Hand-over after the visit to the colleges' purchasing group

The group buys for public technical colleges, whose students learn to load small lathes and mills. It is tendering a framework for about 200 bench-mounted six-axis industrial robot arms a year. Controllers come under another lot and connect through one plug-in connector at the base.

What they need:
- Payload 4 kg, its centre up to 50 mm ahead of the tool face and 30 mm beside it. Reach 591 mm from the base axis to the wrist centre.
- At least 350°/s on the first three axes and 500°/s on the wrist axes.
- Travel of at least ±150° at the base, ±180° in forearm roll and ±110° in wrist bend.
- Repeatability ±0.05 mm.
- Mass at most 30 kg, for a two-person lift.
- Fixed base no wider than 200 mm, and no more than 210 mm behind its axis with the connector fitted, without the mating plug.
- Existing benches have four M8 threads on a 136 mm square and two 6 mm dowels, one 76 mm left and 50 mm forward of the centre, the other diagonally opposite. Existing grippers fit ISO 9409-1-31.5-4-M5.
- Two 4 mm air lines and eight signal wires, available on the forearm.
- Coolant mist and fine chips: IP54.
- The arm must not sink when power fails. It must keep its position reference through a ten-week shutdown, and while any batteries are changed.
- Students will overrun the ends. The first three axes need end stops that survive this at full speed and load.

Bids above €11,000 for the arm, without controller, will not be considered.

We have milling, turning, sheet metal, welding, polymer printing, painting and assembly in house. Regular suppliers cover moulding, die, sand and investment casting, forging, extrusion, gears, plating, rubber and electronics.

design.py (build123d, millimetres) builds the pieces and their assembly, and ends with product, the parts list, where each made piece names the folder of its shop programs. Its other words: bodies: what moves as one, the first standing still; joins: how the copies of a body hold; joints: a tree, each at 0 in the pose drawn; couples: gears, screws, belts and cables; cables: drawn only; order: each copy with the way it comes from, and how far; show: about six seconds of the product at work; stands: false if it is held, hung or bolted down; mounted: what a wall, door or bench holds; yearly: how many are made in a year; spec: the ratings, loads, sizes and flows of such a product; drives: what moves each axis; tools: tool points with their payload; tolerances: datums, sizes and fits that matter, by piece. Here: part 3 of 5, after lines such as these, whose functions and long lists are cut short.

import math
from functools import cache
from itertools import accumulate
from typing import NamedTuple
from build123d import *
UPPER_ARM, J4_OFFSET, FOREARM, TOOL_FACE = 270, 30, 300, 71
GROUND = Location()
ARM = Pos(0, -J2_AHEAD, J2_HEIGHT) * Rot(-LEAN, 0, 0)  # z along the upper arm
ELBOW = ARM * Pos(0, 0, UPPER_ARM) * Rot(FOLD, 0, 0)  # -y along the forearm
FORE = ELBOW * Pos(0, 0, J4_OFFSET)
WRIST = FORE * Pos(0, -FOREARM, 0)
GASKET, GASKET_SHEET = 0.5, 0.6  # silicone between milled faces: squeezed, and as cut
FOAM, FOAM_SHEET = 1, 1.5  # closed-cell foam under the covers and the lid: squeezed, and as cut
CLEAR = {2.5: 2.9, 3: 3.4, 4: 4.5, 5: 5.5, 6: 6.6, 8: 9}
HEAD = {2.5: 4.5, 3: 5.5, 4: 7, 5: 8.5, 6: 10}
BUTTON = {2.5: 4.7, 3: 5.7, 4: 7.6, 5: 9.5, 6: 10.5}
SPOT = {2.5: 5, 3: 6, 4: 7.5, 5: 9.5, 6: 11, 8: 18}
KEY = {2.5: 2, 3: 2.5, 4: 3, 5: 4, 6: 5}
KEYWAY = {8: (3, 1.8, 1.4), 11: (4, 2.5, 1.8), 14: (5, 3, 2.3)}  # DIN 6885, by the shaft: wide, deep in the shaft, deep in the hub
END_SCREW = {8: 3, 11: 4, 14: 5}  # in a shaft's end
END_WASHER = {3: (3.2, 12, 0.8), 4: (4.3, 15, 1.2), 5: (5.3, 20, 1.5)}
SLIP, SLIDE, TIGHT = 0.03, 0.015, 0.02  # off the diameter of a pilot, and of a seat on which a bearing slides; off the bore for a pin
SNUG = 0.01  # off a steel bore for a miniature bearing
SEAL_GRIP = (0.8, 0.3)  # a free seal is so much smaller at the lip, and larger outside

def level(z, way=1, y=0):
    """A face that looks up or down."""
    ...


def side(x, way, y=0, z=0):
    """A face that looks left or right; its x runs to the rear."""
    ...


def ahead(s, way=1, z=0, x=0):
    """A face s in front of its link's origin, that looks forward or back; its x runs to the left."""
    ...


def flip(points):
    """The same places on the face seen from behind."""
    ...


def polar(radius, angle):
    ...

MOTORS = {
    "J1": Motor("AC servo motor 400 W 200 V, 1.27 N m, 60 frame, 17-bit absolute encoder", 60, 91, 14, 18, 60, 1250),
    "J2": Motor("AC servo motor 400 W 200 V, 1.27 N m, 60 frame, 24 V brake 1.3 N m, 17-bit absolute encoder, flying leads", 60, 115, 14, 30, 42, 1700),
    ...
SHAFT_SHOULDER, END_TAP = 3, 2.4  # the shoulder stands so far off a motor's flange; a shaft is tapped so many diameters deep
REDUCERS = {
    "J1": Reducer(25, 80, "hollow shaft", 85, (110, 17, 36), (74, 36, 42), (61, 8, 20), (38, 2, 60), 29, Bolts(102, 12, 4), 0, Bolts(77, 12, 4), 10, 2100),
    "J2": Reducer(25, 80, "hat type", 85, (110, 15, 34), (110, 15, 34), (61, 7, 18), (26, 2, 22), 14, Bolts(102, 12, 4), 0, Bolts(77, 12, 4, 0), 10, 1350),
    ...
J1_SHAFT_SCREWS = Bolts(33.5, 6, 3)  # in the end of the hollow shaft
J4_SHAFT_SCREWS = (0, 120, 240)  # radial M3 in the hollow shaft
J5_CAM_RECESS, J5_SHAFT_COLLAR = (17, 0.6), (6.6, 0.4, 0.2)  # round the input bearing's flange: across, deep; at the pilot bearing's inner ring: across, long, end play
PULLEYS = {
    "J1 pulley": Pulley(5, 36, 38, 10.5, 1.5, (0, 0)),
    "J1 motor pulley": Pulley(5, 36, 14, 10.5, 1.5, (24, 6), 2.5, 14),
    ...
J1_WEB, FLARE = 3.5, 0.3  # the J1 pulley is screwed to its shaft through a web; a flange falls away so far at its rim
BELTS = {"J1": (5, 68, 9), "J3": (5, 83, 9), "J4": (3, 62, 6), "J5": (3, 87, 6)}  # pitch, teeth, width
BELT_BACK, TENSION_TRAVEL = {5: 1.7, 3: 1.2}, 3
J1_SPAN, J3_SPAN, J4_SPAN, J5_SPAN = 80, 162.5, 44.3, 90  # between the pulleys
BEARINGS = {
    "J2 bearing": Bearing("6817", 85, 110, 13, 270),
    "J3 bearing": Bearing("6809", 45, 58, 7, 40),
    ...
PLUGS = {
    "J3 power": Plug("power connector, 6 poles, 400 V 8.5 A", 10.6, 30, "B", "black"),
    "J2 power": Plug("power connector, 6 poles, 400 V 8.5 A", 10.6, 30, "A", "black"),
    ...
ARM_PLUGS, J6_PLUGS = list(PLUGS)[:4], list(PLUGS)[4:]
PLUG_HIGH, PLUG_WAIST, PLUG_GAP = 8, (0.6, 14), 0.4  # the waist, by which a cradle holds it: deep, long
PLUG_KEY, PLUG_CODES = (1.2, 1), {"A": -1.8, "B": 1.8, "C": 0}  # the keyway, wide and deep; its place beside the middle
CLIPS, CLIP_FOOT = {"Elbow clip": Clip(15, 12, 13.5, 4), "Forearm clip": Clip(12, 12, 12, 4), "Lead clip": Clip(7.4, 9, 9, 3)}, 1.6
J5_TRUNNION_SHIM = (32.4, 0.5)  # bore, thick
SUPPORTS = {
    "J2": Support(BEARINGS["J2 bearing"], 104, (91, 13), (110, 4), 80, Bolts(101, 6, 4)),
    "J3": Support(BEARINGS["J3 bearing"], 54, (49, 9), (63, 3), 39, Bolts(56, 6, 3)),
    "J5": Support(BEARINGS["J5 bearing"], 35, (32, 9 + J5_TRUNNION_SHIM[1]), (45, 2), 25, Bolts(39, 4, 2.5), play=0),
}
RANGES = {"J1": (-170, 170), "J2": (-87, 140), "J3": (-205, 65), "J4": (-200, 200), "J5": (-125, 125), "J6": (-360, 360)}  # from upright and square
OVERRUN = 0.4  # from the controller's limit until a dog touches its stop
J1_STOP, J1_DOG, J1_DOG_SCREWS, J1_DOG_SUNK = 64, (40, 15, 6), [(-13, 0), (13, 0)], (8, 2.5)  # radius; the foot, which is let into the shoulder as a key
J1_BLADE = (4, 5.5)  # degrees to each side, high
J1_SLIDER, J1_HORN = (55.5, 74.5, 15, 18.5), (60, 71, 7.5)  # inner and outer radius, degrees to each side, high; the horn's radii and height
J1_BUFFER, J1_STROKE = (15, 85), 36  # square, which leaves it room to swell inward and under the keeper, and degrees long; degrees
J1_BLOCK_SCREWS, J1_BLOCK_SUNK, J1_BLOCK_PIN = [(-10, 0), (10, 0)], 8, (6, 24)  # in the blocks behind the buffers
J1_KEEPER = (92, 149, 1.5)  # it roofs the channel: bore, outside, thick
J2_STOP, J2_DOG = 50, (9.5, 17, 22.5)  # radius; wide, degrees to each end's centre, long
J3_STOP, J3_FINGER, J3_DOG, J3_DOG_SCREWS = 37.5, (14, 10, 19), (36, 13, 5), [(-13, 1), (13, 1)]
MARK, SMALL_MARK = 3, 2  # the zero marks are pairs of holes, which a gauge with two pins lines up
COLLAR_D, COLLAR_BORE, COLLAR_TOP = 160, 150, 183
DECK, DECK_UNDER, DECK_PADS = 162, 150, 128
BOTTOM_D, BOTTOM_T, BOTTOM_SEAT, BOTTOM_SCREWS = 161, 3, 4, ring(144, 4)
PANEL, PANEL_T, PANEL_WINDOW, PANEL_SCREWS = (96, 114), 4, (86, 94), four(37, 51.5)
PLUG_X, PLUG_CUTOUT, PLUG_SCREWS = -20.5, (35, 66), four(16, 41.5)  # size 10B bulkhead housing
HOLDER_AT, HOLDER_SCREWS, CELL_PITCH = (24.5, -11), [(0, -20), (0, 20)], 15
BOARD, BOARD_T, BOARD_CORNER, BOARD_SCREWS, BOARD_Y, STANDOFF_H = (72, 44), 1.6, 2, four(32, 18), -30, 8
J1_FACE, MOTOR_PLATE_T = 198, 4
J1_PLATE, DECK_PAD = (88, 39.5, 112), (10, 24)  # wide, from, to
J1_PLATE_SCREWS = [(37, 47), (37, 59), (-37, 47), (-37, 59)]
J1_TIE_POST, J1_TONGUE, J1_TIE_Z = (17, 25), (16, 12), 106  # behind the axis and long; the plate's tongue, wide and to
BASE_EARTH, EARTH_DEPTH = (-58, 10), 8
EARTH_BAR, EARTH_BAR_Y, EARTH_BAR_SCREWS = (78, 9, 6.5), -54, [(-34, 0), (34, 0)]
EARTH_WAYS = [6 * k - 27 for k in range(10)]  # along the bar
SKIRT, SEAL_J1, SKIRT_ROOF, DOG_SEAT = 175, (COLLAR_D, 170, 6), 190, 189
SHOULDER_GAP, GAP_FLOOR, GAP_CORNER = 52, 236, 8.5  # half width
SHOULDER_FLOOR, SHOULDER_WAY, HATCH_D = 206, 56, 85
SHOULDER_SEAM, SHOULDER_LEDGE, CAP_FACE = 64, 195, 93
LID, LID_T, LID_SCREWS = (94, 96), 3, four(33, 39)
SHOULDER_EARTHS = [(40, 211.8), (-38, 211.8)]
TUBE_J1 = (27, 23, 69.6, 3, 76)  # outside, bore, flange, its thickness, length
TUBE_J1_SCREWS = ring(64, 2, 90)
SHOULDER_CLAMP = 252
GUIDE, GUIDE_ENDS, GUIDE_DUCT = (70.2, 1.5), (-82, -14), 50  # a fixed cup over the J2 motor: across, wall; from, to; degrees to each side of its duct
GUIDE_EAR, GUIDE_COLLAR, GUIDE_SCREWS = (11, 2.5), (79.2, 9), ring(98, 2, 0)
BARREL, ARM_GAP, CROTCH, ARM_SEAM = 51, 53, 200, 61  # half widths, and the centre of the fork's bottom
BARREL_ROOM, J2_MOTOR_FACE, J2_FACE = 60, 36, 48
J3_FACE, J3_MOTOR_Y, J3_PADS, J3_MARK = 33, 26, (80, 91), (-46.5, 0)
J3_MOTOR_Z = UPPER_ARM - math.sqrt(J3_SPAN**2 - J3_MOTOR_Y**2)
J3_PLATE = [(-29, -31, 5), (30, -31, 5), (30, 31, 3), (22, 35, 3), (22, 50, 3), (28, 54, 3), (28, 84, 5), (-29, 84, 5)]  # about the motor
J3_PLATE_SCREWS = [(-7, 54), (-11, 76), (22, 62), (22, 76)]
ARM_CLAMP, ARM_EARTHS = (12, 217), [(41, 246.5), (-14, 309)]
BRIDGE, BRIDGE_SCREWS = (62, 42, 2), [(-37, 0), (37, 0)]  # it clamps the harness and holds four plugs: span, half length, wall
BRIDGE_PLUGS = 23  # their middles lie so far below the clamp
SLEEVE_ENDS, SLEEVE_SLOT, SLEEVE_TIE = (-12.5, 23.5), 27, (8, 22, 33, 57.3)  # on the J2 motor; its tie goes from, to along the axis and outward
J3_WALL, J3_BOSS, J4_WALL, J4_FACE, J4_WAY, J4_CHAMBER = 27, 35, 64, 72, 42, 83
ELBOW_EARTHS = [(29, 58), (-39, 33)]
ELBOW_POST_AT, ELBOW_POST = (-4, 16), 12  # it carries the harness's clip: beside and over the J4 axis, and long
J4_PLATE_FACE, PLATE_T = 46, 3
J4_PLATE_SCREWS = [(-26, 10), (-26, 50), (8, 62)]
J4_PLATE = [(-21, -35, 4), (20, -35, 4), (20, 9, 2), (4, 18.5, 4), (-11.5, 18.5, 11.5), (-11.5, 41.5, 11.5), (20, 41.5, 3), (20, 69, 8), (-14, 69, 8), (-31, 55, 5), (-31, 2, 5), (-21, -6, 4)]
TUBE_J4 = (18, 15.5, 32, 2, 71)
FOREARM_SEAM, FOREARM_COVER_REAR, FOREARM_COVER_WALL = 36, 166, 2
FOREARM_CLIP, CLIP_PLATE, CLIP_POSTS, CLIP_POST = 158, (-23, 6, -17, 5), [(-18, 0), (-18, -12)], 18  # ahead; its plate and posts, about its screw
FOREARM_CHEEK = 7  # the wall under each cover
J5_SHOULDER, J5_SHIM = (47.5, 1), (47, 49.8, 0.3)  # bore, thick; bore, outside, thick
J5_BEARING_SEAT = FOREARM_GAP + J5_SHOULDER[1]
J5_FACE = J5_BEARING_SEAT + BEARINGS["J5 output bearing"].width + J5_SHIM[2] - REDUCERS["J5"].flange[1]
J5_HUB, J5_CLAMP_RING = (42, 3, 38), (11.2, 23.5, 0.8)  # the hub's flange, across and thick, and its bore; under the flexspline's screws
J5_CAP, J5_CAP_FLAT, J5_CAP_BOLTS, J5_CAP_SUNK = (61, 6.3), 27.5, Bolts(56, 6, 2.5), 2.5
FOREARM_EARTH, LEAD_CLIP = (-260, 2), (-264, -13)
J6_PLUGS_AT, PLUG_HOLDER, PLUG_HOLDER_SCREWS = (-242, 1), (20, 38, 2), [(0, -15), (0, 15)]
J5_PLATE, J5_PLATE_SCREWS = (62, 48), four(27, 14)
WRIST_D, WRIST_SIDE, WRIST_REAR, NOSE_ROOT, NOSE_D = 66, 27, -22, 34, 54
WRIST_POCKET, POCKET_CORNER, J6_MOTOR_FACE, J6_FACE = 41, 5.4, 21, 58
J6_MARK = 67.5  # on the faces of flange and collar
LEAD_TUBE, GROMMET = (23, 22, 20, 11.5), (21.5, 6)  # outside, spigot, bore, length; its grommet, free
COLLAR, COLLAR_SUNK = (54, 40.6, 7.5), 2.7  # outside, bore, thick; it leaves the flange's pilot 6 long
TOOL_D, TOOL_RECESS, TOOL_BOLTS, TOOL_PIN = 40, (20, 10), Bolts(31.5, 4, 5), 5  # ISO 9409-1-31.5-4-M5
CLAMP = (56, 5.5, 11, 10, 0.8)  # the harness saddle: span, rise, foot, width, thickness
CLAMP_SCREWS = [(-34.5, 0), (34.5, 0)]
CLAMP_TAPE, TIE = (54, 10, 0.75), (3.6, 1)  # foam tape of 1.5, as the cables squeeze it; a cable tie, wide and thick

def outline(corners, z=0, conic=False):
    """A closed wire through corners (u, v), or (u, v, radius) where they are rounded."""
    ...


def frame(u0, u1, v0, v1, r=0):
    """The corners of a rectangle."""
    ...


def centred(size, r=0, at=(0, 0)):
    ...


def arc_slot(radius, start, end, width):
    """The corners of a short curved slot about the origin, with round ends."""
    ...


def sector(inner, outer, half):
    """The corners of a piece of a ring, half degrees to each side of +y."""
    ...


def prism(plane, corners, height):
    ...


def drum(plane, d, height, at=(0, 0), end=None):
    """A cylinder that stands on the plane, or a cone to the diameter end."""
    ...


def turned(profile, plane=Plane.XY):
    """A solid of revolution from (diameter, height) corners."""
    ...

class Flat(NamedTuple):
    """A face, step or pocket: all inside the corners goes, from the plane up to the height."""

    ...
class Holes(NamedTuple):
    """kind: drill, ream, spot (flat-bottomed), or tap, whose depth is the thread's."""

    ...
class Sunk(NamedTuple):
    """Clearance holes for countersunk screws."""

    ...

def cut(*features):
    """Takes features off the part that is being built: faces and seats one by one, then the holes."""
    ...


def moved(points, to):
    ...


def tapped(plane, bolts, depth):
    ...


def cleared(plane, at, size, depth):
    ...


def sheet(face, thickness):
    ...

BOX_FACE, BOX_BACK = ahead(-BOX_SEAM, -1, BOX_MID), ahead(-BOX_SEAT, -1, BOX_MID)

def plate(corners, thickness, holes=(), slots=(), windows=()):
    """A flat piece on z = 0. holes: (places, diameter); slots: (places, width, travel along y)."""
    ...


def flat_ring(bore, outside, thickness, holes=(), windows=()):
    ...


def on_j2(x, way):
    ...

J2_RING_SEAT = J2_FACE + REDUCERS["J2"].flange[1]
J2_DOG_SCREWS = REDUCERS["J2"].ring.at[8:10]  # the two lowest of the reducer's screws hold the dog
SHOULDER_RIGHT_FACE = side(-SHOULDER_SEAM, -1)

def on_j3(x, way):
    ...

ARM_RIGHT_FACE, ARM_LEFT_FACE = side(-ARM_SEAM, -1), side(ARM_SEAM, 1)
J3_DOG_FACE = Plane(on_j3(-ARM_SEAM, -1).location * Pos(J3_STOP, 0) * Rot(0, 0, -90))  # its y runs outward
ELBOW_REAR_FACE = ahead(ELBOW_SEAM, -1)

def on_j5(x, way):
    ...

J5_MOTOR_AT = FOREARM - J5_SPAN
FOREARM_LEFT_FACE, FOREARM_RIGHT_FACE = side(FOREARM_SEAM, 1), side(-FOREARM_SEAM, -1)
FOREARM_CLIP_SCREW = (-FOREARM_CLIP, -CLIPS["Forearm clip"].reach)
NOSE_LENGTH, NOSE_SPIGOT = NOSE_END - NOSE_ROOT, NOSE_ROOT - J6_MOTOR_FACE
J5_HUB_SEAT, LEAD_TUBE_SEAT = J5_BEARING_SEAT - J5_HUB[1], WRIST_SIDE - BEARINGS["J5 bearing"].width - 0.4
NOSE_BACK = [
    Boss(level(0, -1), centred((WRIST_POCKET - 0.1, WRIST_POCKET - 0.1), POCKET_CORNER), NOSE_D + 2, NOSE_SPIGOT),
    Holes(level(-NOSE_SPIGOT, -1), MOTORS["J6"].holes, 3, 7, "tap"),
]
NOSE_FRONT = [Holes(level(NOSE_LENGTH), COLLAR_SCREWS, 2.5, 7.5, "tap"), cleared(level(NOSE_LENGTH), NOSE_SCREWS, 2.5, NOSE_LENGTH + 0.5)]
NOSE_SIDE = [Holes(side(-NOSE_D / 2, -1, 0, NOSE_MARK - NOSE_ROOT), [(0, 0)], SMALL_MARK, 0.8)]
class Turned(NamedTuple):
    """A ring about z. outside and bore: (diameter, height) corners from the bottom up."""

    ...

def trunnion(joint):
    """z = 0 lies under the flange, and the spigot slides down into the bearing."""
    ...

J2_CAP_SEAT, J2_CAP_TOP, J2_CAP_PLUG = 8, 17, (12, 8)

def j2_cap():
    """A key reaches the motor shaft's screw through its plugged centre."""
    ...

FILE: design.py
def j5_hub():
    """It is screwed to the wrist under the flexspline, which it encloses, and runs in the output bearing."""
    (flange, thick, bore), bearing, output = J5_HUB, BEARINGS["J5 output bearing"], REDUCERS["J5"].output
    flange, seat, pilot, top = flange - SLIP, bearing.bore - 0.02, BEARINGS["J5 pilot bearing"].outside - SNUG, thick + bearing.width
    floor = J5_FACE - J5_HUB_SEAT
    return Turned([(flange - 0.6, 0), (flange, 0.3), (flange, thick), (seat, thick), (seat, top - 0.3), (seat - 0.6, top)], [(pilot, 0), (pilot, floor), (bore, floor), (bore, top)],
                  [cleared(level(floor), output.at, output.size, floor + 0.5)])


J5_SPLINE_OUT = J5_FACE + REDUCERS["J5"].length - FOREARM_SEAM  # the circular spline stands so far out of the cheek
J5_CAP_HOLES = [Sunk(level(J5_CAP[1]), REDUCERS["J5"].ring.at, 3, J5_CAP[1] - J5_SPLINE_OUT + 0.5),
                Holes(level(J5_CAP[1]), J5_CAP_BOLTS.at, SPOT[3], J5_CAP_SUNK, "spot"), cleared(level(J5_CAP[1]), J5_CAP_BOLTS.at, J5_CAP_BOLTS.size, J5_CAP[1] + 0.5)]
J5_CAP_EDGE = [Flat(side(-J5_CAP_FLAT, -1), centred((60, 30)), 5)]


def j5_cap():
    """It holds the circular spline, and the input's bearing, whose flange bears on its inner face; its flat clears the cover's tip screw."""
    (d, top), spline, seat = J5_CAP, REDUCERS["J5"].flange[0], BEARINGS["J5 input bearing"].seat
    room, floor = REDUCERS["J5"].output_d + 1, J5_SPLINE_OUT
    return Turned([(d - 0.6, 0), (d, 0.3), (d, top - 1.5), (d - 3, top)],
                  [(spline + 0.6, 0), (spline, 0.3), (spline, floor), (room, floor), (room, floor + 0.4), (seat + 0.6, floor + 0.4), (seat, floor + 0.7), (seat, top)], J5_CAP_HOLES + J5_CAP_EDGE)


def j6_lead_tube():
    """It turns with the wrist inside the trunnion, and carries the grommet that grips the J6 leads."""
    (outside, spigot, bore, length), wall = LEAD_TUBE, LEAD_TUBE_SEAT - WRIST_POCKET / 2
    spigot += 2 * TIGHT
    return Turned([(spigot - 0.4, -wall), (spigot, 0.2 - wall), (spigot, 0), (outside, 0), (outside, length - 0.3), (outside - 0.6, length)], [(bore, -wall), (bore, length - 0.5), (bore + 1, length)])


def j1_tube():
    outside, bore, flange, thick, length = TUBE_J1
    pilot, step = SHOULDER_WAY - 0.2, -3
    return Turned([(outside - 1, -length), (outside, 0.5 - length), (outside, step), (pilot - 1, step), (pilot, step + 0.5), (pilot, 0), (flange, 0), (flange, thick)],
                  [(bore + 2, -length), (bore, 1 - length), (bore, -1), (bore + 8, thick)], [cleared(level(thick), TUBE_J1_SCREWS, 3, thick + 0.5)])


def j4_tube():
    outside, bore, flange, thick, length = TUBE_J4
    return Turned([(outside - 0.6, -length), (outside, 0.3 - length), (outside, 0), (flange - 0.2, 0), (flange - 0.2, thick)], [(bore + 0.8, -length), (bore, 0.4 - length), (bore, thick - 1.5), (bore + 3, thick)])


def wrist_nose():
    """It carries the J6 motor and reducer, and goes into the wrist with both; its square spigot locates and clocks it."""
    j6, pilot = REDUCERS["J6"], MOTORS["J6"].pilot
    seat, floor = j6.body[0], NOSE_LENGTH + j6.flange[2] - j6.length - 0.5
    return Turned([(NOSE_D - 1, -NOSE_SPIGOT), (NOSE_D, 0.5 - NOSE_SPIGOT), (NOSE_D, NOSE_LENGTH - 0.3), (NOSE_D - 0.6, NOSE_LENGTH)],
                  [(pilot + 0.6, -NOSE_SPIGOT), (pilot, 0.3 - NOSE_SPIGOT), (pilot, floor), (seat, floor), (seat, NOSE_LENGTH - 0.4), (seat + 0.8, NOSE_LENGTH)], NOSE_BACK + NOSE_FRONT + NOSE_SIDE)


def collar():
    outside, bore, thick = COLLAR
    bolts = REDUCERS["J6"].ring
    return Turned([(outside - 0.6, 0), (outside, 0.3), (outside, thick - 0.4), (outside - 0.8, thick)], [(bore + 0.4, 0), (bore, 0.2), (bore, thick)],
                  [cleared(level(thick), bolts.at, bolts.size, thick + 0.5), Holes(level(thick), bolts.at, SPOT[bolts.size], COLLAR_SUNK, "spot"), Holes(level(thick), [polar(bolts.circle / 2, J6_MARK)], SMALL_MARK, 1)])


def tool_flange():
    """ISO 9409-1-31.5-4-M5. Its spigot centres it in the reducer's output."""
    j6, thick, (recess, deep) = REDUCERS["J6"], TOOL_FACE - J6_FACE, TOOL_RECESS
    spigot = j6.bore - SLIP
    return Turned([(spigot - 0.8, -2), (spigot, -1.6), (spigot, 0), (TOOL_D - 0.6, 0), (TOOL_D, 0.3), (TOOL_D, thick - 0.5), (TOOL_D - 1, thick)], [(recess, thick - deep), (recess, thick - 0.4), (recess + 0.8, thick)],
                  [cleared(level(thick - deep), j6.output.at, 3, thick - deep + 0.5), tapped(level(thick), TOOL_BOLTS, 8), Holes(level(thick), [(0, TOOL_BOLTS.circle / 2)], TOOL_PIN, 6, "ream"),
                   Holes(level(thick), [polar(TOOL_D / 2 - 2.5, J6_MARK)], SMALL_MARK, 1)])


def radial(angle, d, z):
    """A face that touches a round piece."""
    return Plane(Rot(0, 0, angle) * side(d / 2, 1, 0, z).location)


def hub_holes(name):
    """The hollow shafts have no keyway: their pulleys are screwed to them."""
    p = PULLEYS[name]
    if name == "J1 pulley":
        return [cleared(level(p.width), J1_SHAFT_SCREWS.at, J1_SHAFT_SCREWS.size, J1_WEB + 0.5)]
    return [] if p.key else [Sunk(radial(angle, p.hub[0], p.low + p.hub[1] / 2), [(0, 0)], 3, (p.hub[0] - p.bore) / 2 + 1) for angle in J4_SHAFT_SCREWS]

def pulley_blank(name):
    p = PULLEYS[name]
    (hub, long), room = p.hub, END_WASHER[END_SCREW[p.bore]][1] + 0.5 if p.key else 0
    outside = [(hub, p.low), (hub, -p.flange)] * (long > 0) + [(p.rim, -p.flange), (p.rim, -FLARE), (p.d, 0), (p.d, p.width)] + [(hub, p.width), (hub, p.high)] * (long < 0)
    low, high = [(p.bore + 0.6, p.low), (p.bore, p.low + 0.3)], [(p.bore, p.high - 0.3), (p.bore + 0.6, p.high)]
    if name == "J1 pulley":
        way = TUBE_J1[0] + 1
        high = [(p.bore, p.high - J1_WEB), (way, p.high - J1_WEB), (way, p.high)]
    elif p.key and long > 0:
        high = [(p.bore, p.high - p.sunk), (room, p.high - p.sunk), (room, p.high)]
    elif p.key:
        low, high = [(room, p.low), (room, p.low + p.sunk), (p.bore, p.low + p.sunk)], [(p.bore, p.high)]
    return Turned(outside, low + high)


def tooth_gap(p):
    """Half of a groove that is open toward +x: where its rounded tip leaves the rim, that tip's centre, where it meets the round bottom, and the bottom's centre."""
    (wide, deep, tip), r = p.groove, p.d / 2
    bottom = Vector(r - deep + wide / 2, 0)
    x = ((r - tip) ** 2 - (wide / 2 + tip) ** 2 + bottom.X**2) / (2 * bottom.X)
    centre = Vector(x, math.sqrt((r - tip) ** 2 - x * x))
    return centre.normalized() * r, centre, bottom + (centre - bottom).normalized() * wide / 2, bottom


def toothed(p):
    """The outline of all teeth."""
    rim, centre, flank, _ = tooth_gap(p)
    tip, root = centre + (rim + flank - centre * 2).normalized() * p.groove[2], Vector(p.d / 2 - p.groove[1], 0)
    other, step = lambda v: Vector(v.X, -v.Y), 360 / p.teeth
    arcs = [(other(rim), other(tip), other(flank)), (other(flank), root, flank), (flank, tip, rim), (rim, Vector(polar(p.d / 2, step / 2)), other(rim).rotate(Axis.Z, step))]
    return Wire([Edge.make_three_point_arc(*[v.rotate(Axis.Z, step * k) for v in arc]) for k in range(p.teeth) for arc in arcs])


def make_pulley(name):
    p, blank = PULLEYS[name], pulley_blank(name)
    core = p.d - 2 * p.groove[1] - 1
    with BuildPart() as pulley:
        add(blank.blank())
        add(make_ring(core, p.rim, p.width), mode=Mode.SUBTRACT)
        with BuildSketch():
            add(Face(toothed(p)))
            Circle(core / 2, mode=Mode.SUBTRACT)
        extrude(amount=p.width)
        if p.key:
            wide, _, deep = KEYWAY[p.bore]
            add(prism(level(p.low), frame(0, p.bore / 2 + deep, -wide / 2, wide / 2), p.high - p.low), mode=Mode.SUBTRACT)
        cut(*hub_holes(name))
    return pulley.part


def make_j1_pulley():
    return make_pulley("J1 pulley")


def make_j1_motor_pulley():
    return make_pulley("J1 motor pulley")


def make_j3_pulley():
    return make_pulley("J3 pulley")


def make_j3_motor_pulley():
    return make_pulley("J3 motor pulley")


def make_j4_pulley():
    return make_pulley("J4 pulley")


def make_j4_motor_pulley():
    return make_pulley("J4 motor pulley")


def make_j5_pulley():
    return make_pulley("J5 pulley")


def make_j5_motor_pulley():
    return make_pulley("J5 motor pulley")


def make_j2_trunnion():
    return trunnion("J2").part()


def make_j3_trunnion():
    return trunnion("J3").part()


def make_j5_trunnion():
    return trunnion("J5").part()


def make_j2_cap():
    return j2_cap().part()


def make_j5_hub():
    return j5_hub().part()


def make_j5_cap():
    return j5_cap().part()


def make_j5_shim():
    return flat_ring(*J5_SHIM)


def make_j5_trunnion_shim():
    s, (bore, thick) = SUPPORTS["J5"], J5_TRUNNION_SHIM
    return flat_ring(bore, s.flange[0], thick, [(s.bolts.at, CLEAR[s.bolts.size])])


def make_j5_clamp_ring():
    bolts = REDUCERS["J5"].output
    return flat_ring(*J5_CLAMP_RING, [(bolts.at, CLEAR[bolts.size])])


def make_j6_lead_tube():
    return j6_lead_tube().part()


def make_j1_cable_tube():
    return j1_tube().part()


def make_j4_cable_tube():
    return j4_tube().part()


def make_wrist_nose():
    return wrist_nose().part()


def make_collar():
    return collar().part()


def make_tool_flange():
    return tool_flange().part()


# ================================================================ stop dogs
class Dog(NamedTuple):
    """A steel foot on z = 0, and the finger that stands on it."""

    foot: list
    thick: float
    holes: list
    finger: list = []
    tall: float = 0

    def part(self):
        with BuildPart() as dog:
            for corners, height in [(self.foot, self.thick)] + [(self.finger, self.thick + self.tall)] * bool(self.finger):
                with BuildSketch():
                    add(Face(outline(corners)))
                extrude(amount=height)
            cut(*self.holes)
        return dog.part


J1_HORN_HALF = 180 - RANGES["J1"][1] - OVERRUN - J1_BLADE[0]  # degrees
J1_SHOE = moved(sector(*J1_SLIDER[:3]), (0, -J1_STOP))  # the outline of the slider and of the blocks


def j1_dog():
    """It hangs under the shoulder; its blade has radial faces, and meets the slider's horn squarely. y runs outward."""
    (long, wide, thick), (half, high) = J1_DOG, J1_BLADE
    blade = [(way * (J1_STOP + v) * math.tan(math.radians(half)), v, 0.5) for way, v in ((-1, -wide / 2), (1, -wide / 2), (1, wide / 2), (-1, wide / 2))]
    holes = [Holes(level(thick), J1_DOG_SCREWS, *J1_DOG_SUNK, "spot"), cleared(level(thick), J1_DOG_SCREWS, 4, thick + 0.5)]
    return Dog(centred((long, wide), wide / 2), thick, holes, blade, high)


def j1_slider():
    inner, outer, high = J1_HORN
    return Dog(J1_SHOE, J1_SLIDER[3], [], moved(sector(inner, outer, J1_HORN_HALF), (0, -J1_STOP)), high)


def j1_block():
    """A buffer bears on it; its pin takes the shear."""
    high = J1_SLIDER[3]
    return Dog(J1_SHOE, high, [Holes(level(high), J1_BLOCK_SCREWS, SPOT[6], J1_BLOCK_SUNK, "spot"), cleared(level(high), J1_BLOCK_SCREWS, 6, high + 0.5),
                               Holes(level(high), [(0, 0)], J1_BLOCK_PIN[0] + TIGHT, high + 0.5, "ream")])


def j2_dog():
    """It sits in a notch of the left cheek, under the reducer's flange, and reaches into the barrel's groove."""
    wide, half, long = J2_DOG
    return Dog(moved(arc_slot(J2_STOP, 270 - half, 270 + half, wide), (0, J2_STOP)), long, [Holes(level(long), moved(J2_DOG_SCREWS, (0, J2_STOP)), 4, 10, "tap")])


def j3_dog():
    """Its finger passes through the arm's right cheek into the elbow's groove. y runs outward."""
    (long, wide, thick), (*finger, tall) = J3_DOG, J3_FINGER
    return Dog(centred((long, wide), 3, (0, J3_DOG_SCREWS[0][1])), thick, [cleared(level(thick), J3_DOG_SCREWS, 4, thick + 0.5)], centred(finger, finger[1] / 2), tall)


def make_j1_stop_dog():
    return j1_dog().part()


def make_j1_stop_slider():
    return j1_slider().part()


def make_j1_stop_block():
    return j1_block().part()


def make_j1_buffer_keeper():
    """It lies under the reducer's screws and holds buffers and slider down; the horn runs in its slot."""
    bolts, (inner, outer, _) = REDUCERS["J1"].ring, J1_HORN
    return flat_ring(*J1_KEEPER, [(bolts.at, CLEAR[bolts.size])], [sector(inner - 0.8, outer + 0.8, J1_HORN_HALF + J1_STROKE)])


def make_j2_stop_dog():
    return j2_dog().part()


def make_j3_stop_dog():
    return j3_dog().part()


# ================================================================ harness guides
def make_j2_harness_guide():
    """A cup that stands still round the turning J2 motor. z = 0 lies on the trunnion's flange, and the harness runs along its -y side."""
    (d, wall), (collar, high), (ear, thick) = GUIDE, GUIDE_COLLAR, GUIDE_EAR
    top, low = (-x - SHOULDER_SEAM - SUPPORTS["J2"].flange[1] for x in GUIDE_ENDS)
    with BuildPart() as guide:
        with BuildSketch():
            Circle(collar / 2)
            SlotCenterToCenter(2 * GUIDE_SCREWS[0][0], ear)
        extrude(amount=thick)
        add(rod(collar, 0, high))
        for angle in (90, 270 - GUIDE_DUCT - 2, 270 + GUIDE_DUCT + 2):
            add(Rot(0, 0, angle) * prism(level(-29), frame(0, collar / 2, -1, 1), 29))
        add(prism(level(-30), [(0, 0), polar(90, 270 - GUIDE_DUCT), polar(90, 270 + GUIDE_DUCT)], 30 + high), mode=Mode.SUBTRACT)
        add(turned([(0, low), (d - 1, low), (d, low + 1), (d, top, 5), (0, top)]))
        add(turned([(0, low), (d - 2 * wall, low), (d - 2 * wall, top - wall, 5 - wall), (0, top - wall)]), mode=Mode.SUBTRACT)
        with Locations(level(thick)), Locations(*GUIDE_SCREWS):
            Hole(CLEAR[3] / 2)
    return guide.part


def make_j2_motor_sleeve():
    """The harness's moving end is tied to it. It slides over the motor, past its leads, until two barbs drop into their recess; z = 0 is the motor's flange."""
    m, (low, high), (near, far, under, _) = MOTORS["J2"], (x - J2_MOTOR_FACE for x in SLEEVE_ENDS), SLEEVE_TIE
    flat, corner = m.frame / 2 + 0.2, math.hypot(*m.holes[0]) - m.corner + 0.2
    near, far, wide = near - J2_MOTOR_FACE, far - J2_MOTOR_FACE, TIE[0] + 1
    with BuildPart() as sleeve:
        with BuildSketch(level(low)):
            Circle(GUIDE[0] / 2)
            add(Face(outline(centred((2 * flat, 2 * flat)))) & Rot(0, 0, 45) * Face(outline(centred((2 * corner, 2 * corner)))), mode=Mode.SUBTRACT)
        extrude(amount=high - low)
        for way in (-1, 1):
            barb = [(corner + 1, low), (corner + 1, low + 5), (corner, low + 5), (corner - 0.8, low + 1), (corner - 0.8, low)]
            add(Rot(0, 0, 90 - 45 * way) * prism(Plane.XZ.offset(-way * 11.5), barb, way * 3.5))
        add(prism(level(low), frame(-SLEEVE_SLOT / 2, SLEEVE_SLOT / 2, 0, 50), high - low), mode=Mode.SUBTRACT)
        tunnel = [(20, near - 1.5), (40, near - 1.5), (40, near), (under, near), (under, far), (40, far), (40, high), (20, high)]
        add(Rot(0, 0, 135) * prism(Plane.XZ.offset(-wide / 2), tunnel, wide), mode=Mode.SUBTRACT)
    return sleeve.part


PLUG_FLOOR = CLAMP[1] + BRIDGE[2]


def plug_row(names):
    """The borders between plugs that lie side by side about x = 0."""
    borders = [0, *accumulate(PLUGS[name].wide + PLUG_GAP for name in names)]
    return [x - borders[-1] / 2 for x in borders]


def cradle(names):
    """Fins on z = 0, whose hooks snap over the waists of a row of plugs."""
    deep, long = PLUG_WAIST
    fin = deep + PLUG_GAP / 2 - 0.1
    hook = [(fin, 0), (fin, PLUG_HIGH), (fin + 0.6, PLUG_HIGH), (fin - 0.2, PLUG_HIGH + 1.4)]
    return [Pos(x, long / 2 - 0.3) * prism(Plane.XZ, hook + [(-u, v) for u, v in hook[::-1]], long - 0.6) for x in plug_row(names)]


def make_j6_plug_holder():
    """The plugs of the J6 motor snap in on it, under the forearm's right cover."""
    with BuildPart() as holder:
        add(plate(centred(PLUG_HOLDER[:2], 4), PLUG_HOLDER[2], [(PLUG_HOLDER_SCREWS, CLEAR[3])]))
        add([Pos(0, 0, PLUG_HOLDER[2]) * fin for fin in cradle(J6_PLUGS)])
    return holder.part


def make_plug_bridge():
    """It clamps the harness to the upper arm; the plugs of the J2 and J3 motors snap in on its tray, where fingers reach them."""
    (span, end, wall), rise, wide, tray = BRIDGE, CLAMP[1], CLAMP[3], plug_row(ARM_PLUGS)[-1] + 1.5
    half = [(end, 0), (end, wall), (span / 2 + wall, wall), (span / 2 + wall, PLUG_FLOOR, wall)]
    inner = [(span / 2, rise), (span / 2, 0)]
    with BuildPart() as bridge:
        with BuildSketch(Plane.XZ):
            add(Face(outline(half + [(-u, *rest) for u, *rest in half[::-1] + inner[::-1]] + inner)))
        extrude(amount=wide / 2, both=True)
        add(prism(level(rise), frame(-tray, tray, 0, BRIDGE_PLUGS + PLUG_WAIST[1] / 2 + 2), wall))
        add([Pos(0, BRIDGE_PLUGS, PLUG_FLOOR) * fin for fin in cradle(ARM_PLUGS)])
        with Locations(level(wall)), Locations(*BRIDGE_SCREWS):
            Hole(CLEAR[3] / 2)
    return bridge.part


# ================================================================ motor plates and saddle
def motor_plate(joint):
    """The blank, with the motor's pilot at its origin, and the holes that are tapped in it. Its slots run along y."""
    m = MOTORS[joint]
    (thick, size), posts = (MOTOR_PLATE_T, 4) if m.big else (PLATE_T, 3), []
    if joint == "J1":
        (wide, near, far), (tongue, tip) = J1_PLATE, J1_TONGUE
        half = [(tongue / 2, tip, 4), (tongue / 2, near, 4), (wide / 2, near, 4), (wide / 2, far, 4)]
        corners = [(u, v - J1_SPAN, r) for u, v, r in half + [(-u, v, r) for u, v, r in half[::-1]]]
        screws, posts = moved(J1_PLATE_SCREWS, (0, -J1_SPAN)), [(0, J1_TIE_POST[0] - J1_SPAN)]
    elif joint == "J3":
        corners, screws = J3_PLATE, J3_PLATE_SCREWS
    elif joint == "J4":
        corners, screws = moved(J4_PLATE, (0, J4_SPAN - J4_OFFSET)), moved(J4_PLATE_SCREWS, (0, J4_SPAN - J4_OFFSET))
        posts = moved([ELBOW_POST_AT], (0, J4_SPAN))
    else:
        corners, screws = centred(J5_PLATE, 3), J5_PLATE_SCREWS
    blank = plate(corners, thick, [([(0, 0)], m.pilot + 0.3)], [(screws, CLEAR[size], TENSION_TRAVEL)])
    return blank, [Holes(level(thick), at, d, thick + 2, "tap") for at, d in ((m.holes, m.screw), (posts, 4)) if at]


def make_motor_plate(joint):
    blank, taps = motor_plate(joint)
    with BuildPart() as piece:
        add(blank)
        cut(*taps)
    return piece.part


def make_j1_motor_plate():
    return make_motor_plate("J1")


def make_j3_motor_plate():
    return make_motor_plate("J3")


def make_j4_motor_plate():
    return make_motor_plate("J4")


def make_j5_motor_plate():
    return make_motor_plate("J5")


CLIP_PLATE_TAPS = Holes(level(PLATE_T), [(0, 0), *CLIP_POSTS], 4, PLATE_T + 2, "tap")


def clip_plate_blank():
    return plate(frame(*CLIP_PLATE, 4), PLATE_T)


def make_clip_plate():
    """It holds the forearm's clip on the J4 axis. The clip is closed on the harness outside, and both go in through the right window."""
    with BuildPart() as piece:
        add(clip_plate_blank())
        cut(CLIP_PLATE_TAPS)
    return piece.part


def make_harness_saddle():
    span, rise, foot, wide, t = CLAMP
    a, b = span / 2, span / 2 + t + foot
    half = [(b, 0), (b, t), (a + t, t, t), (a + t, rise + t, 2 * t)]
    inner = [(a, rise, t), (a, 0, 2 * t)]
    with BuildPart() as saddle:
        with BuildSketch(Plane.XZ):
            add(Face(outline(half + [(-u, *rest) for u, *rest in half[::-1] + inner[::-1]] + inner)))
        extrude(amount=wide / 2, both=True)
        with Locations(level(t)), Locations(*CLAMP_SCREWS):
            Hole(CLEAR[3] / 2)
    return saddle.part


# ================================================================ bought parts
def rod(d, low, high):
    return drum(level(low), d, high - low)


def with_flat(shaft, flat, low, high):
    return shaft - prism(level(low), frame(flat, flat + 20, -20, 20), high - low)


def keyed(d, shoulder, pulley):
    """A shaft's end from its shoulder up, with an open keyway on +x and a tapped hole. It stops short of the washer."""
    (wide, deep, _), screw, end = KEYWAY[d], END_SCREW[d], shoulder + shaft_length(pulley)
    keyway = prism(level(end - pulley.key), frame(d / 2 - deep, d, -wide / 2, wide / 2), pulley.key)
    return rod(d, shoulder, end), [keyway, rod(screw, end - END_TAP * screw, end)]


def shaft_length(pulley):
    return math.floor(pulley.grip - 0.1)


def make_key(pulley):
    wide, deep, _ = KEYWAY[pulley.bore]
    return prism(level(-pulley.key), frame(pulley.bore / 2 - deep, pulley.bore / 2 - deep + wide, -wide / 2, wide / 2), pulley.key)


@cache
def make_screw(standard, d, length):
    """ISO 4762 cap, ISO 7380 button and ISO 10642 countersunk screws."""
    shank = [(0, -length), (0.76 * d, -length), (d, 0.12 * d - length)]
    head, top, key = {"ISO4762": ([(d, 0), (HEAD[d], 0), (HEAD[d], 0.9 * d), (HEAD[d] - 0.2 * d, d)], d, KEY[d]),
                      "ISO7380": ([(d, 0), (BUTTON[d], 0), (BUTTON[d], 0.08 * d), (1.5 * d, 0.36 * d), (0.9 * d, 0.55 * d)], 0.55 * d, 0.64 * d),
                      "ISO10642": ([(d, -0.62 * d), (2.24 * d, 0)], 0, 0.62 * d)}[standard]
    with BuildPart() as screw:
        add(turned([*shank, *head, (0, top)]))
        with BuildSketch(level(top)):
            RegularPolygon(key / 2, 6, major_radius=False)
        extrude(amount=-0.45 * d, mode=Mode.SUBTRACT)
    return screw.part


def make_screw_plug():
    d, long = J2_CAP_PLUG
    with BuildPart() as plug:
        add(rod(d, -long, 0))
        with BuildSketch():
            RegularPolygon(d / 4, 6, major_radius=False)
        extrude(amount=-long / 2, mode=Mode.SUBTRACT)
    return plug.part


def make_dowel(d, length):
    return turned([(0, 0), (0.8 * d, 0), (d, 0.1 * d), (d, length - 0.1 * d), (0.8 * d, length), (0, length)])


def make_ring(bore, outside, width):
    return turned([(bore, 0), (outside, 0), (outside, width), (bore, width)])


def make_j1_buffer():
    """A square bar, as it lies against the base's collar."""
    thick, degrees = J1_BUFFER
    return plate(sector(COLLAR_BORE / 2 - thick, COLLAR_BORE / 2, degrees / 2), thick)


def make_o_ring(bore, cord):
    return Solid.make_torus((bore + cord) / 2, cord / 2)


def make_lip_seal(shaft, seat, width):
    """A thin seal, ordered to its sizes, and drawn free."""
    bore, outside = shaft - SEAL_GRIP[0], seat + SEAL_GRIP[1]
    return turned([(bore, 0), (outside, 0), (outside, width), (outside - 2, width), (outside - 2, 1.2), (bore + 2, 1.2), (bore + 2, width - 1), (bore, width - 1)])


def make_bearing_ring(name, outer):
    s = BEARINGS[name]
    split, v = s.bore + 0.35 * (s.outside - s.bore), 0.12 * (s.outside - s.bore)
    race = [(split, 0), (split, 0.3 * s.width), (split + v, s.width / 2), (split, 0.7 * s.width), (split, s.width)]
    edge = lambda d, bevel: [(d + bevel, s.width), (d, s.width - 0.3), (d, 0.3), (d + bevel, 0)]
    rim = edge(s.outside, -0.6)[:2] + [(s.outside, s.flange[1]), s.flange, (s.flange[0], 0)] if s.flange else edge(s.outside, -0.6)
    return turned([(d + 0.1, z) for d, z in race] + rim if outer else race + edge(s.bore, 0.6))


PLUG_SPREAD = {True: 9, False: 5}


def make_motor(joint):
    """The case, behind z = 0: flange, stator, brake and encoder, with its two sockets or leads on the +y side."""
    m = MOTORS[joint]
    half, cap, step = m.frame / 2, 0.2 * m.length, 5 if m.big else 4
    with BuildPart() as motor:
        with BuildSketch():
            Rectangle(m.frame, m.frame)
            Circle(0.657 * m.frame, mode=Mode.INTERSECT)
            with Locations(*m.holes):
                Circle(CLEAR[m.screw] / 2, mode=Mode.SUBTRACT)
        extrude(amount=-m.flange)
        with BuildSketch(level(-m.flange)):
            add(Face(outline(centred((m.frame, m.frame)))))
            with PolarLocations(math.hypot(*m.holes[0]) + 10 - m.corner, 4, 45):
                Rectangle(20, 40, mode=Mode.SUBTRACT)
        extrude(amount=m.flange + cap - m.length)
        add(rod(m.frame - 4, -m.length, cap - m.length))
        add(rod(m.pilot - 0.02, 0, 2.5))
        add(prism(level(-m.plugs - 7), frame(-half, half, half - step, half + 1), 14), mode=Mode.SUBTRACT)
        for u in (-PLUG_SPREAD[m.big], PLUG_SPREAD[m.big]):
            add(prism(level(-m.plugs - 4), centred((8, step), 0, (u, half - step / 2 - 1)), 8))
        add(turned(rotor_outline(m, 0.1)), mode=Mode.SUBTRACT)
    return motor.part


def rotor_outline(m, play):
    low, high, core, d = -0.5 * m.length - play, -m.flange - 4 + play, m.frame / 2 + play, m.shaft_d + 3 + play
    return [(0, low - 8), (d, low - 8), (d, low), (core, low), (core, high), (d, high), (d, SHAFT_SHOULDER), (0, SHAFT_SHOULDER)]


def make_rotor(joint):
    m = MOTORS[joint]
    if joint in BELTS:
        shaft, hollows = keyed(m.shaft_d, SHAFT_SHOULDER, PULLEYS[f"{joint} motor pulley"])
    else:
        shaft, hollows = with_flat(rod(m.shaft_d, SHAFT_SHOULDER, m.shaft), m.flat, 4, m.shaft), [rod(m.shaft_screw, m.shaft - 12, m.shaft)]
    return turned(rotor_outline(m, 0)).fuse(shaft).cut(*hollows)


def reducer_rooms(r):
    """Where the output ends, where its rollers run, and how far they stand out."""
    start, wall = min(r.flange[1], r.body[1]), 2.5 if r.size > 14 else 1.5
    end = r.length - wall if r.body[2] > r.flange[2] + 6 or r.body[2] <= r.flange[2] else r.flange[2] - wall
    return start, end, (start + end) / 2, 0.035 * r.output_d


def output_outline(r, play):
    start, end, middle, v = reducer_rooms(r)
    d = r.output_d + play
    return [(d, 0), (d, middle - v), (d + 2 * v, middle), (d, middle + v), (d, end + play / 2)]


def make_reducer_housing(joint):
    """The crossed-roller bearing's outer ring with the fixed spline."""
    r = REDUCERS[joint]
    start, end, _, _ = reducer_rooms(r)
    hole = max(r.shaft[0] + 0.1, 30 if joint == "J2" else 0)
    with BuildPart() as housing:
        add([rod(d - SLIP, low, high) for d, low, high in {r.flange, r.body}])
        add(turned([(0, 0), *output_outline(r, 0.1), (hole, end + 0.05), (hole, r.length), (0, r.length)]), mode=Mode.SUBTRACT)
        cut(cleared(level(r.flange[2]), r.ring.at, r.ring.size, r.flange[2] - r.flange[1]))
        if r.sunk:
            cut(Holes(level(r.flange[2]), r.ring.at, SPOT[r.ring.size], r.sunk, "spot"))
    return housing.part


def make_flexspline(joint):
    """The output: the bearing's inner ring with the spline that it carries."""
    r = REDUCERS[joint]
    end, (cam, low, high) = reducer_rooms(r)[1], r.cam
    centre = r.shaft[0] + 0.1 if r.shaft[1] < 3 else 8
    profile = [(centre, 0.3), (centre + 0.6, 0), (r.output_d - 0.6, 0), (r.output_d - SLIP, 0.3), *[(d - SLIP, z) for d, z in output_outline(r, 0)[1:]]]
    back_room = [(cam - 3, end), (cam - 3, high + 0.1), (cam + 0.1, high + 0.1)] if high + 0.6 < end else [(cam + 0.1, end)]
    with BuildPart() as output:
        add(turned([*profile, *back_room, (cam + 0.1, low - 0.1), (centre, low - 0.1)]))
        add([drum(level(0), r.output.size, r.tapped, p) for p in r.output.at], mode=Mode.SUBTRACT)
    return output.part


def motor_reach(joint):
    """How far the shaft of a motor that drives its reducer directly ends from the output face."""
    return J2_MOTOR_FACE + MOTORS["J2"].shaft - J2_FACE if joint == "J2" else J6_FACE - J6_MOTOR_FACE - MOTORS["J6"].shaft


def make_wave_generator(joint):
    r, m = REDUCERS[joint], MOTORS[joint]
    d, low, high = r.shaft
    with BuildPart() as cam:
        add(rod(*r.cam))
        if joint == "J5":
            add(drum(level(r.cam[2], -1), *J5_CAM_RECESS), mode=Mode.SUBTRACT)
        add(rod(*r.shaft))
        if joint in ("J2", "J6"):
            socket = (low, motor_reach(joint)) if joint == "J2" else (motor_reach(joint), high)
            add(with_flat(rod(m.shaft_d, *socket), m.flat, *socket), mode=Mode.SUBTRACT)
            add(rod(CLEAR[m.shaft_screw], low, high), mode=Mode.SUBTRACT)
        elif r.bore:
            add(rod(r.bore, low, high), mode=Mode.SUBTRACT)
            add([drum(Plane(start, z_dir=end - start), 3, (end - start).length) for start, end in shaft_taps(joint)], mode=Mode.SUBTRACT)
        else:
            shaft, hollows = keyed(PULLEYS[f"{joint} pulley"].bore, input_shoulder(joint), PULLEYS[f"{joint} pulley"])
            add([shaft, *(j5_journals() if joint == "J5" else [])])
            add(hollows, mode=Mode.SUBTRACT)
    return cam.part


def input_shoulder(joint):
    """Where the pulley's hub bears: on the shaft's step, or at J5 on the bearing that it clamps."""
    return REDUCERS[joint].shaft[2] + (BEARINGS["J5 input bearing"].width if joint == "J5" else 0)


def j5_journals():
    _, low, high = REDUCERS["J5"].shaft
    pilot, outer = BEARINGS["J5 pilot bearing"], BEARINGS["J5 input bearing"]
    d, long, play = J5_SHAFT_COLLAR
    return [rod(pilot.bore - SLIDE, low - long - play - pilot.width, low - long), rod(d, low - long, low), rod(outer.bore, high, high + outer.width)]


def shaft_taps(joint):
    """The M3 holes of a hollow shaft, from mouth to bottom."""
    r = REDUCERS[joint]
    if joint == "J1":
        return [(Vector(*p, r.shaft[2]), Vector(*p, r.shaft[2] - 6)) for p in J1_SHAFT_SCREWS.at]
    p = PULLEYS["J4 pulley"]
    z = J4_PLATE_FACE - PLATE_T + STAGES["J4"].teeth + p.width - p.low - p.hub[1] / 2 - J4_FACE
    return [(Vector(*polar(r.shaft[0] / 2, -angle), z), Vector(*polar(r.bore / 2 - 0.2, -angle), z)) for angle in J4_SHAFT_SCREWS]


def make_circular_spline():
    r = REDUCERS["J5"]
    d, low, high = r.flange
    with BuildPart() as spline:
        add(turned([(r.output_d + 0.1, low), (d - SLIP, low), (d - SLIP, high), (r.output_d + 0.1, high)]))
        add([drum(level(low), r.ring.size, high - low, p) for p in r.ring.at], mode=Mode.SUBTRACT)
    return spline.part


def make_flexspline_cup():
    r = REDUCERS["J5"]
    inner, boss, bore = r.cam[0] + 0.1, r.output.circle + 6.5, BEARINGS["J5 pilot bearing"].outside + TIGHT
    with BuildPart() as cup:
        add(turned([(bore, 0), (boss, 0), (boss, 0.5), (r.output_d, 0.5), (r.output_d, r.length), (inner, r.length), (inner, 1), (boss, 1), (boss, r.tapped), (bore, r.tapped)]))
        cut(cleared(level(r.tapped), r.output.at, r.output.size, r.tapped))
    return cup.part


def round_two(a, b, span):
    """The face inside a band round two circles, of radius a at the origin and b on +y."""
    sin = (a - b) / span
    cos = math.sqrt(1 - sin * sin)
    p = [(a * cos, a * sin), (b * cos, span + b * sin), (-b * cos, span + b * sin), (-a * cos, a * sin)]
    return Face(Wire([Edge.make_line(p[0], p[1]), Edge.make_three_point_arc(p[1], (0, span + b), p[2]), Edge.make_line(p[2], p[3]), Edge.make_three_point_arc(p[3], (0, -a), p[0])]))


def make_belt(joint, first, second, span):
    """From a pulley at the origin to one on +y; its teeth lie in the pulleys' grooves and are not drawn."""
    pitch, _, width = BELTS[joint]
    loop = lambda grow: round_two(PULLEYS[first].d / 2 + grow, PULLEYS[second].d / 2 + grow, span)
    return sheet(loop(BELT_BACK[pitch]) - loop(0), width)


def make_main_connector():
    """Bulkhead housing of size 10B with its insert and two locking levers; z = 0 on the plate."""
    with BuildPart() as housing:
        with BuildSketch():
            RectangleRounded(43, 93, 4)
            with Locations(*PLUG_SCREWS):
                Circle(CLEAR[4] / 2, mode=Mode.SUBTRACT)
        extrude(amount=4)
        with BuildSketch():
            RectangleRounded(43, 73, 5)
        extrude(amount=27)
        with BuildSketch(level(27)):
            RectangleRounded(36, 66, 3)
        extrude(amount=-8, mode=Mode.SUBTRACT)
        with BuildSketch():
            RectangleRounded(PLUG_CUTOUT[0] - 1, PLUG_CUTOUT[1] - 9, 2)
        extrude(amount=-14)
        with BuildSketch(level(19)):
            with Locations((0, -15), (0, 0)), GridLocations(5, 6, 6, 2):
                Circle(1.1)
            with Locations((0, 15)), GridLocations(5, 2.5, 5, 5):
                Circle(0.7)
        extrude(amount=-5, mode=Mode.SUBTRACT)
        for way in (-1, 1):
            lever = [(way * 3, 33, 1), (way * 12, 39, 4), (way * 31, 30, 3), (way * 33, 10, 3), (way * 22, 10, 3), (way * 20, 25, 3)]
            add([prism(side(x, 1), lever, 2.5) for x in (-24, 21.5)])
    return housing.part


def make_fitting(across, high, bore):
    """A screw-in fitting or socket with an M8 shank; z = 0 on the face."""
    with BuildPart() as fitting:
        add(turned([(bore, -9), (8, -9), (8, 0), (across - 1, 0), (across - 1, high - 2.5), (across + 1, high - 2), (across + 1, high), (bore, high)]))
        with BuildSketch():
            RegularPolygon(across / 2, 6, major_radius=False)
            Circle(bore / 2, mode=Mode.SUBTRACT)
        extrude(amount=min(3, high - 2.5))
    return fitting.part


CELL, HOLDER_FLOOR = (14.3, 50.3), 1.5


def make_cell():
    d, long = CELL
    return turned([(0, 0), (d, 0), (d, long - 1.2), (5.1, long - 1.2), (5.1, long), (0, long)])


def make_cell_holder():
    d, long = CELL
    with BuildPart() as holder:
        Box(2 * CELL_PITCH + 2, long + 5, 12, align=(Align.CENTER, Align.CENTER, Align.MIN))
        add([drum(ahead(-long / 2, 1, d / 2 + 2, x), d, long) for x in (-CELL_PITCH / 2, CELL_PITCH / 2)], mode=Mode.SUBTRACT)
        with Locations(level(12)), Locations(*HOLDER_SCREWS):
            CounterBoreHole(CLEAR[3] / 2, SPOT[3] / 2, 12 - HOLDER_FLOOR)
    return holder.part


def make_standoff(size, high, stud):
    """Hexagon spacer, male and female."""
    with BuildPart() as standoff:
        with BuildSketch():
            RegularPolygon(HEAD[size] / 2, 6, major_radius=False)
        extrude(amount=high)
        add(rod(size, -stud, 0))
        add(rod(size, high - 2 * size, high), mode=Mode.SUBTRACT)
    return standoff.part


def make_tie(bundle, post, apart):
    """A cable tie round a bundle at the origin and a post on +y."""
    wide, thick = TIE
    loop = lambda grow: round_two(bundle / 2 + grow, post / 2 + grow, apart)
    return sheet(loop(thick) - loop(0), wide) + prism(level(0), frame(-2.5, 2.5, -bundle / 2 - 4, -bundle / 2 - thick / 2), wide)


def make_band(corners):
    """A cable tie round a bundle of any outline."""
    face = Face(outline(corners))
    return sheet(offset(face, TIE[1], mode=Mode.PRIVATE).face() - face, TIE[0])


def make_lead_plug(plug):
    """A plug in its socket, along y, with its coding keyway on top."""
    x, y, (deep, long), (key, key_deep) = plug.wide / 2, plug.long / 2, PLUG_WAIST, PLUG_KEY
    half = [(x, -y), (x, -long / 2), (x - deep, -long / 2), (x - deep, long / 2), (x, long / 2), (x, y)]
    with BuildPart() as pair:
        add(plate(half + [(-u, v) for u, v in half[::-1]], PLUG_HIGH))
        add(prism(level(PLUG_HIGH), centred((key, plug.long), 0, (PLUG_CODES[plug.code], 0)), -key_deep), mode=Mode.SUBTRACT)
    return pair.part


def make_grommet():
    d, thick = GROMMET
    return plate(centred((d, d), d / 2), thick, [([(-PLUG_SPREAD[False], 0), (PLUG_SPREAD[False], 0)], 3.5)])


def make_clip(c):
    """Its screw stands at the origin, and the cables run along x."""
    loop = side(-c.wide / 2, 1, c.reach, c.rise)
    with BuildPart() as clip:
        add(plate(frame(-c.wide / 2, c.wide / 2, -4, c.reach), CLIP_FOOT, [([(0, 0)], CLEAR[c.screw])]))
        add(drum(loop, c.bore + 3, c.wide))
        add(drum(loop, c.bore, c.wide), mode=Mode.SUBTRACT)
    return clip.part


def make_earth_bar():
    long, wide, high = EARTH_BAR
    with BuildPart() as bar:
        add(plate(centred((long, wide)), high, [(EARTH_BAR_SCREWS, CLEAR[4])]))
        with Locations(ahead(wide / 2, 1, high / 2)), Locations(*[(x, 0) for x in EARTH_WAYS]):
            Hole(2)
    return bar.part


def make_tape():
    return prism(level(0), centred(CLAMP_TAPE[:2]), CLAMP_TAPE[2])


def make_ring_terminal():
    with BuildPart() as terminal:
        with BuildSketch():
            Circle(4)
            Rectangle(4, 14, align=(Align.CENTER, Align.MIN))
            Circle(2.15, mode=Mode.SUBTRACT)
        extrude(amount=0.8)
        add(drum(ahead(-14, 1, 2.2), 4.4, 7))
    return terminal.part


def make_thin_nut():
    with BuildPart() as nut:
        with BuildSketch():
            RegularPolygon(6.5, 6, major_radius=False)
            Circle(4, mode=Mode.SUBTRACT)
        extrude(amount=4)
    return nut.part


# ================================================================ where the drives sit
def on(link, plane, point=(0, 0)):
    """A place on a face of a link."""
    return link * plane.location * Pos(point)


def under(link, plane, sunk=FOAM_SHEET - FOAM):
    """The place of a gasket on a face. It is drawn as cut: foam sticks to its cover, and loose silicone gives to both sides."""
    return on(link, plane.offset(-sunk))


def z_of(place):
    return Plane(place).z_dir


class Drive(NamedTuple):
    """The motor's flange, and the reducer's output face as its housing, its output and its input are clocked."""

    motor: Location
    housing: Location
    output: Location
    clock: float = 0

    input = property(lambda d: d.output * Rot(0, 0, d.clock))


J1_PLATE_AT = Pos(0, J1_SPAN, DECK_PADS - MOTOR_PLATE_T)
J3_PLATE_AT = on(ARM, ARM_LEFT_FACE, (J3_MOTOR_Y, J3_MOTOR_Z))

DRIVES = {
    "J1": Drive(J1_PLATE_AT * Rot(0, 0, 180), on(GROUND, level(J1_FACE, -1)), on(GROUND, level(J1_FACE, -1))),
    "J2": Drive(on(ARM, side(J2_MOTOR_FACE, 1)), on(GROUND, on_j2(J2_FACE, 1)), on(ARM, side(J2_FACE, 1))),
    "J3": Drive(J3_PLATE_AT * Rot(0, 0, 90), on(ARM, on_j3(J3_FACE, 1)), on(ELBOW, side(J3_FACE, 1))),
    "J4": Drive(on(FORE, ahead(J4_PLATE_FACE - PLATE_T, 1, -J4_SPAN)), on(FORE, ahead(J4_FACE)), on(FORE, ahead(J4_FACE))),
    "J5": Drive(on(FORE, FOREARM_LEFT_FACE, (-J5_MOTOR_AT, 0)) * Rot(0, 0, -90), on(WRIST, side(J5_FACE, 1)), on(WRIST, side(J5_FACE, 1))),
    "J6": Drive(on(WRIST, ahead(J6_MOTOR_FACE)) * Rot(0, 0, 90), on(WRIST, ahead(J6_FACE, -1)), on(WRIST, ahead(J6_FACE, -1)), -90),
}


class Stage(NamedTuple):
    """A belt stage. Each pulley has one flange, and they stand on opposite sides of the belt, so that it goes on without stretching."""

    joint: str
    span: float

    driver = property(lambda s: f"{s.joint} motor pulley")
    driven = property(lambda s: f"{s.joint} pulley")
    play = property(lambda s: (PULLEYS[s.driver].width - BELTS[s.joint][2]) / 2)
    teeth = property(lambda s: SHAFT_SHOULDER - PULLEYS[s.driver].low)  # from the motor's flange
    driver_at = property(lambda s: DRIVES[s.joint].motor * Pos(0, 0, s.teeth))

    @property
    def driven_at(self):
        near, shaft = Plane(self.driver_at), Plane(DRIVES[self.joint].input)
        rise = PULLEYS[self.driven].width - near.to_local_coords(shaft.origin).Z
        return Plane(shaft.origin + near.z_dir * rise, shaft.x_dir, -near.z_dir).location

    @property
    def belt_at(self):
        near = Plane(self.driver_at * Pos(0, 0, self.play))
        return Plane(near.origin, (self.driven_at.position - near.origin).cross(near.z_dir), near.z_dir).location

    def belt(self):
        return self.belt_at * make_belt(self.joint, self.driver, self.driven, self.span)


STAGES = {joint: Stage(joint, span) for joint, span in (("J1", J1_SPAN), ("J3", J3_SPAN), ("J4", J4_SPAN), ("J5", J5_SPAN))}
# Each keyed shaft: its shoulder, and its pulley
KEYED = {f"{joint} rotor": (DRIVES[joint].motor * Pos(0, 0, SHAFT_SHOULDER), PULLEYS[stage.driver]) for joint, stage in STAGES.items()}
KEYED |= {f"{joint} input": (DRIVES[joint].input * Pos(0, 0, input_shoulder(joint)), PULLEYS[f"{joint} pulley"]) for joint in ("J3", "J5")}
TRUNNIONS = {"J2": on(GROUND, on_j2(-SHOULDER_SEAM, -1)), "J3": on(ARM, on_j3(-ARM_SEAM, -1)), "J5": on(FORE, on_j5(-FOREARM_SEAM - J5_TRUNNION_SHIM[1], -1))}
J5_HUB_AT, J5_CAP_AT = on(WRIST, side(J5_HUB_SEAT, 1)), on(FORE, on_j5(FOREARM_SEAM, 1))
SEATS = {f"{joint} bearing": place * Pos(0, 0, -SUPPORTS[joint].pilot[1] - SUPPORTS[joint].bearing.width) for joint, place in TRUNNIONS.items()}
SEATS |= {"J5 output bearing": on(WRIST, side(J5_BEARING_SEAT, 1)), "J5 pilot bearing": J5_HUB_AT, "J5 input bearing": DRIVES["J5"].input * Pos(0, 0, REDUCERS["J5"].shaft[2])}
J1_DOG_AT = Pos(0, -J1_STOP, DOG_SEAT + J1_DOG[2]) * Rot(180, 0, 0)
J1_BUFFERS = [Pos(0, 0, DECK) * Rot(0, 0, way * (J1_SLIDER[2] + J1_BUFFER[1] / 2)) for way in (-1, 1)]
J1_KEEPER_AT = Pos(0, 0, J1_FACE - REDUCERS["J1"].flange[1])
J2_DOG_AT = on(GROUND, on_j2(J2_RING_SEAT - J2_DOG[2], 1), (0, -J2_STOP))
J3_DOG_AT = on(ARM, J3_DOG_FACE.offset(J3_DOG[2])) * Rot(0, 180, 0)
GUIDE_AT = TRUNNIONS["J2"] * Pos(0, 0, SUPPORTS["J2"].flange[1])
LEAD_TUBE_AT = on(WRIST, side(-LEAD_TUBE_SEAT, -1))
CLIP_AT = on(FORE, FOREARM_RIGHT_FACE, flip([LEAD_CLIP])[0])
ELBOW_CLIP_AT = on(FORE, ahead(J4_PLATE_FACE - PLATE_T - ELBOW_POST, -1), flip([ELBOW_POST_AT])[0]) * Rot(0, 0, 180)
CLIP_PLATE_AT = on(FORE, FOREARM_LEFT_FACE.offset(-FOREARM_CHEEK - CLIP_POST - PLATE_T), FOREARM_CLIP_SCREW)
FOREARM_CLIP_AT = CLIP_PLATE_AT * Rot(0, 180, 0)
EARTH_BAR_AT = on(GROUND, level(DECK_UNDER, -1, EARTH_BAR_Y))
J2_CAP_AT = DRIVES["J2"].housing * Pos(0, 0, REDUCERS["J2"].length)
PANEL_AT = on(GROUND, BOX_BACK.offset(GASKET))
PANEL_TOP = PANEL_AT * Pos(0, 0, PANEL_T)
CELL_LID_AT = PANEL_TOP * Pos(*HOLDER_AT, GASKET)
HOLDER = CELL_LID_AT * Rot(0, 180, 0)
FLOOR = Pos(0, 0, BOTTOM_SEAT - GASKET)
BOARD_AT = FLOOR * Pos(0, BOARD_Y, STANDOFF_H)
# Each earth wire's end has a ring terminal and a screw of its own; a link's first takes the wire that arrives. Face, places, and how each terminal is turned
EARTHS = {
    "base": (on(GROUND, level(DECK_UNDER, -1)), flip([BASE_EARTH]), [0]),
    "shoulder": (on(GROUND, SHOULDER_RIGHT_FACE), flip(SHOULDER_EARTHS), [90, -90]),
    "upper arm": (on(ARM, ARM_RIGHT_FACE), flip(ARM_EARTHS), [0, -90]),
    "elbow": (on(ELBOW, ELBOW_REAR_FACE), flip(ELBOW_EARTHS), [0, -90]),
    "forearm": (on(FORE, FOREARM_RIGHT_FACE), flip([FOREARM_EARTH]), [180]),
}
TERMINALS = {(link, k): face * Pos(p) * Rot(0, 0, turns[k]) for link, (face, at, turns) in EARTHS.items() for k, p in enumerate(at)}
LID_TOP = Pos(0, 0, GAP_FLOOR + FOAM + LID_T)
SHOULDER_SADDLE = on(GROUND, SHOULDER_RIGHT_FACE, (0, -SHOULDER_CLAMP))
BRIDGE_AT = on(ARM, ARM_RIGHT_FACE, (ARM_CLAMP[0], -ARM_CLAMP[1]))
PLUG_HOLDER_AT = on(FORE, FOREARM_RIGHT_FACE, flip([J6_PLUGS_AT])[0])
PLUG_PLACES = {name: floor * Pos(x + (PLUGS[name].wide + PLUG_GAP) / 2, 0)
               for names, floor in ((ARM_PLUGS, BRIDGE_AT * Pos(0, BRIDGE_PLUGS, PLUG_FLOOR)), (J6_PLUGS, PLUG_HOLDER_AT * Pos(0, 0, PLUG_HOLDER[2]))) for name, x in zip(names, plug_row(names))}
COLLAR_AT, TOOL_AT = on(WRIST, ahead(J6_FACE - REDUCERS["J6"].flange[1])), on(WRIST, ahead(J6_FACE))
TURNED_OVER = FORE * Rot(0, 180, 0)
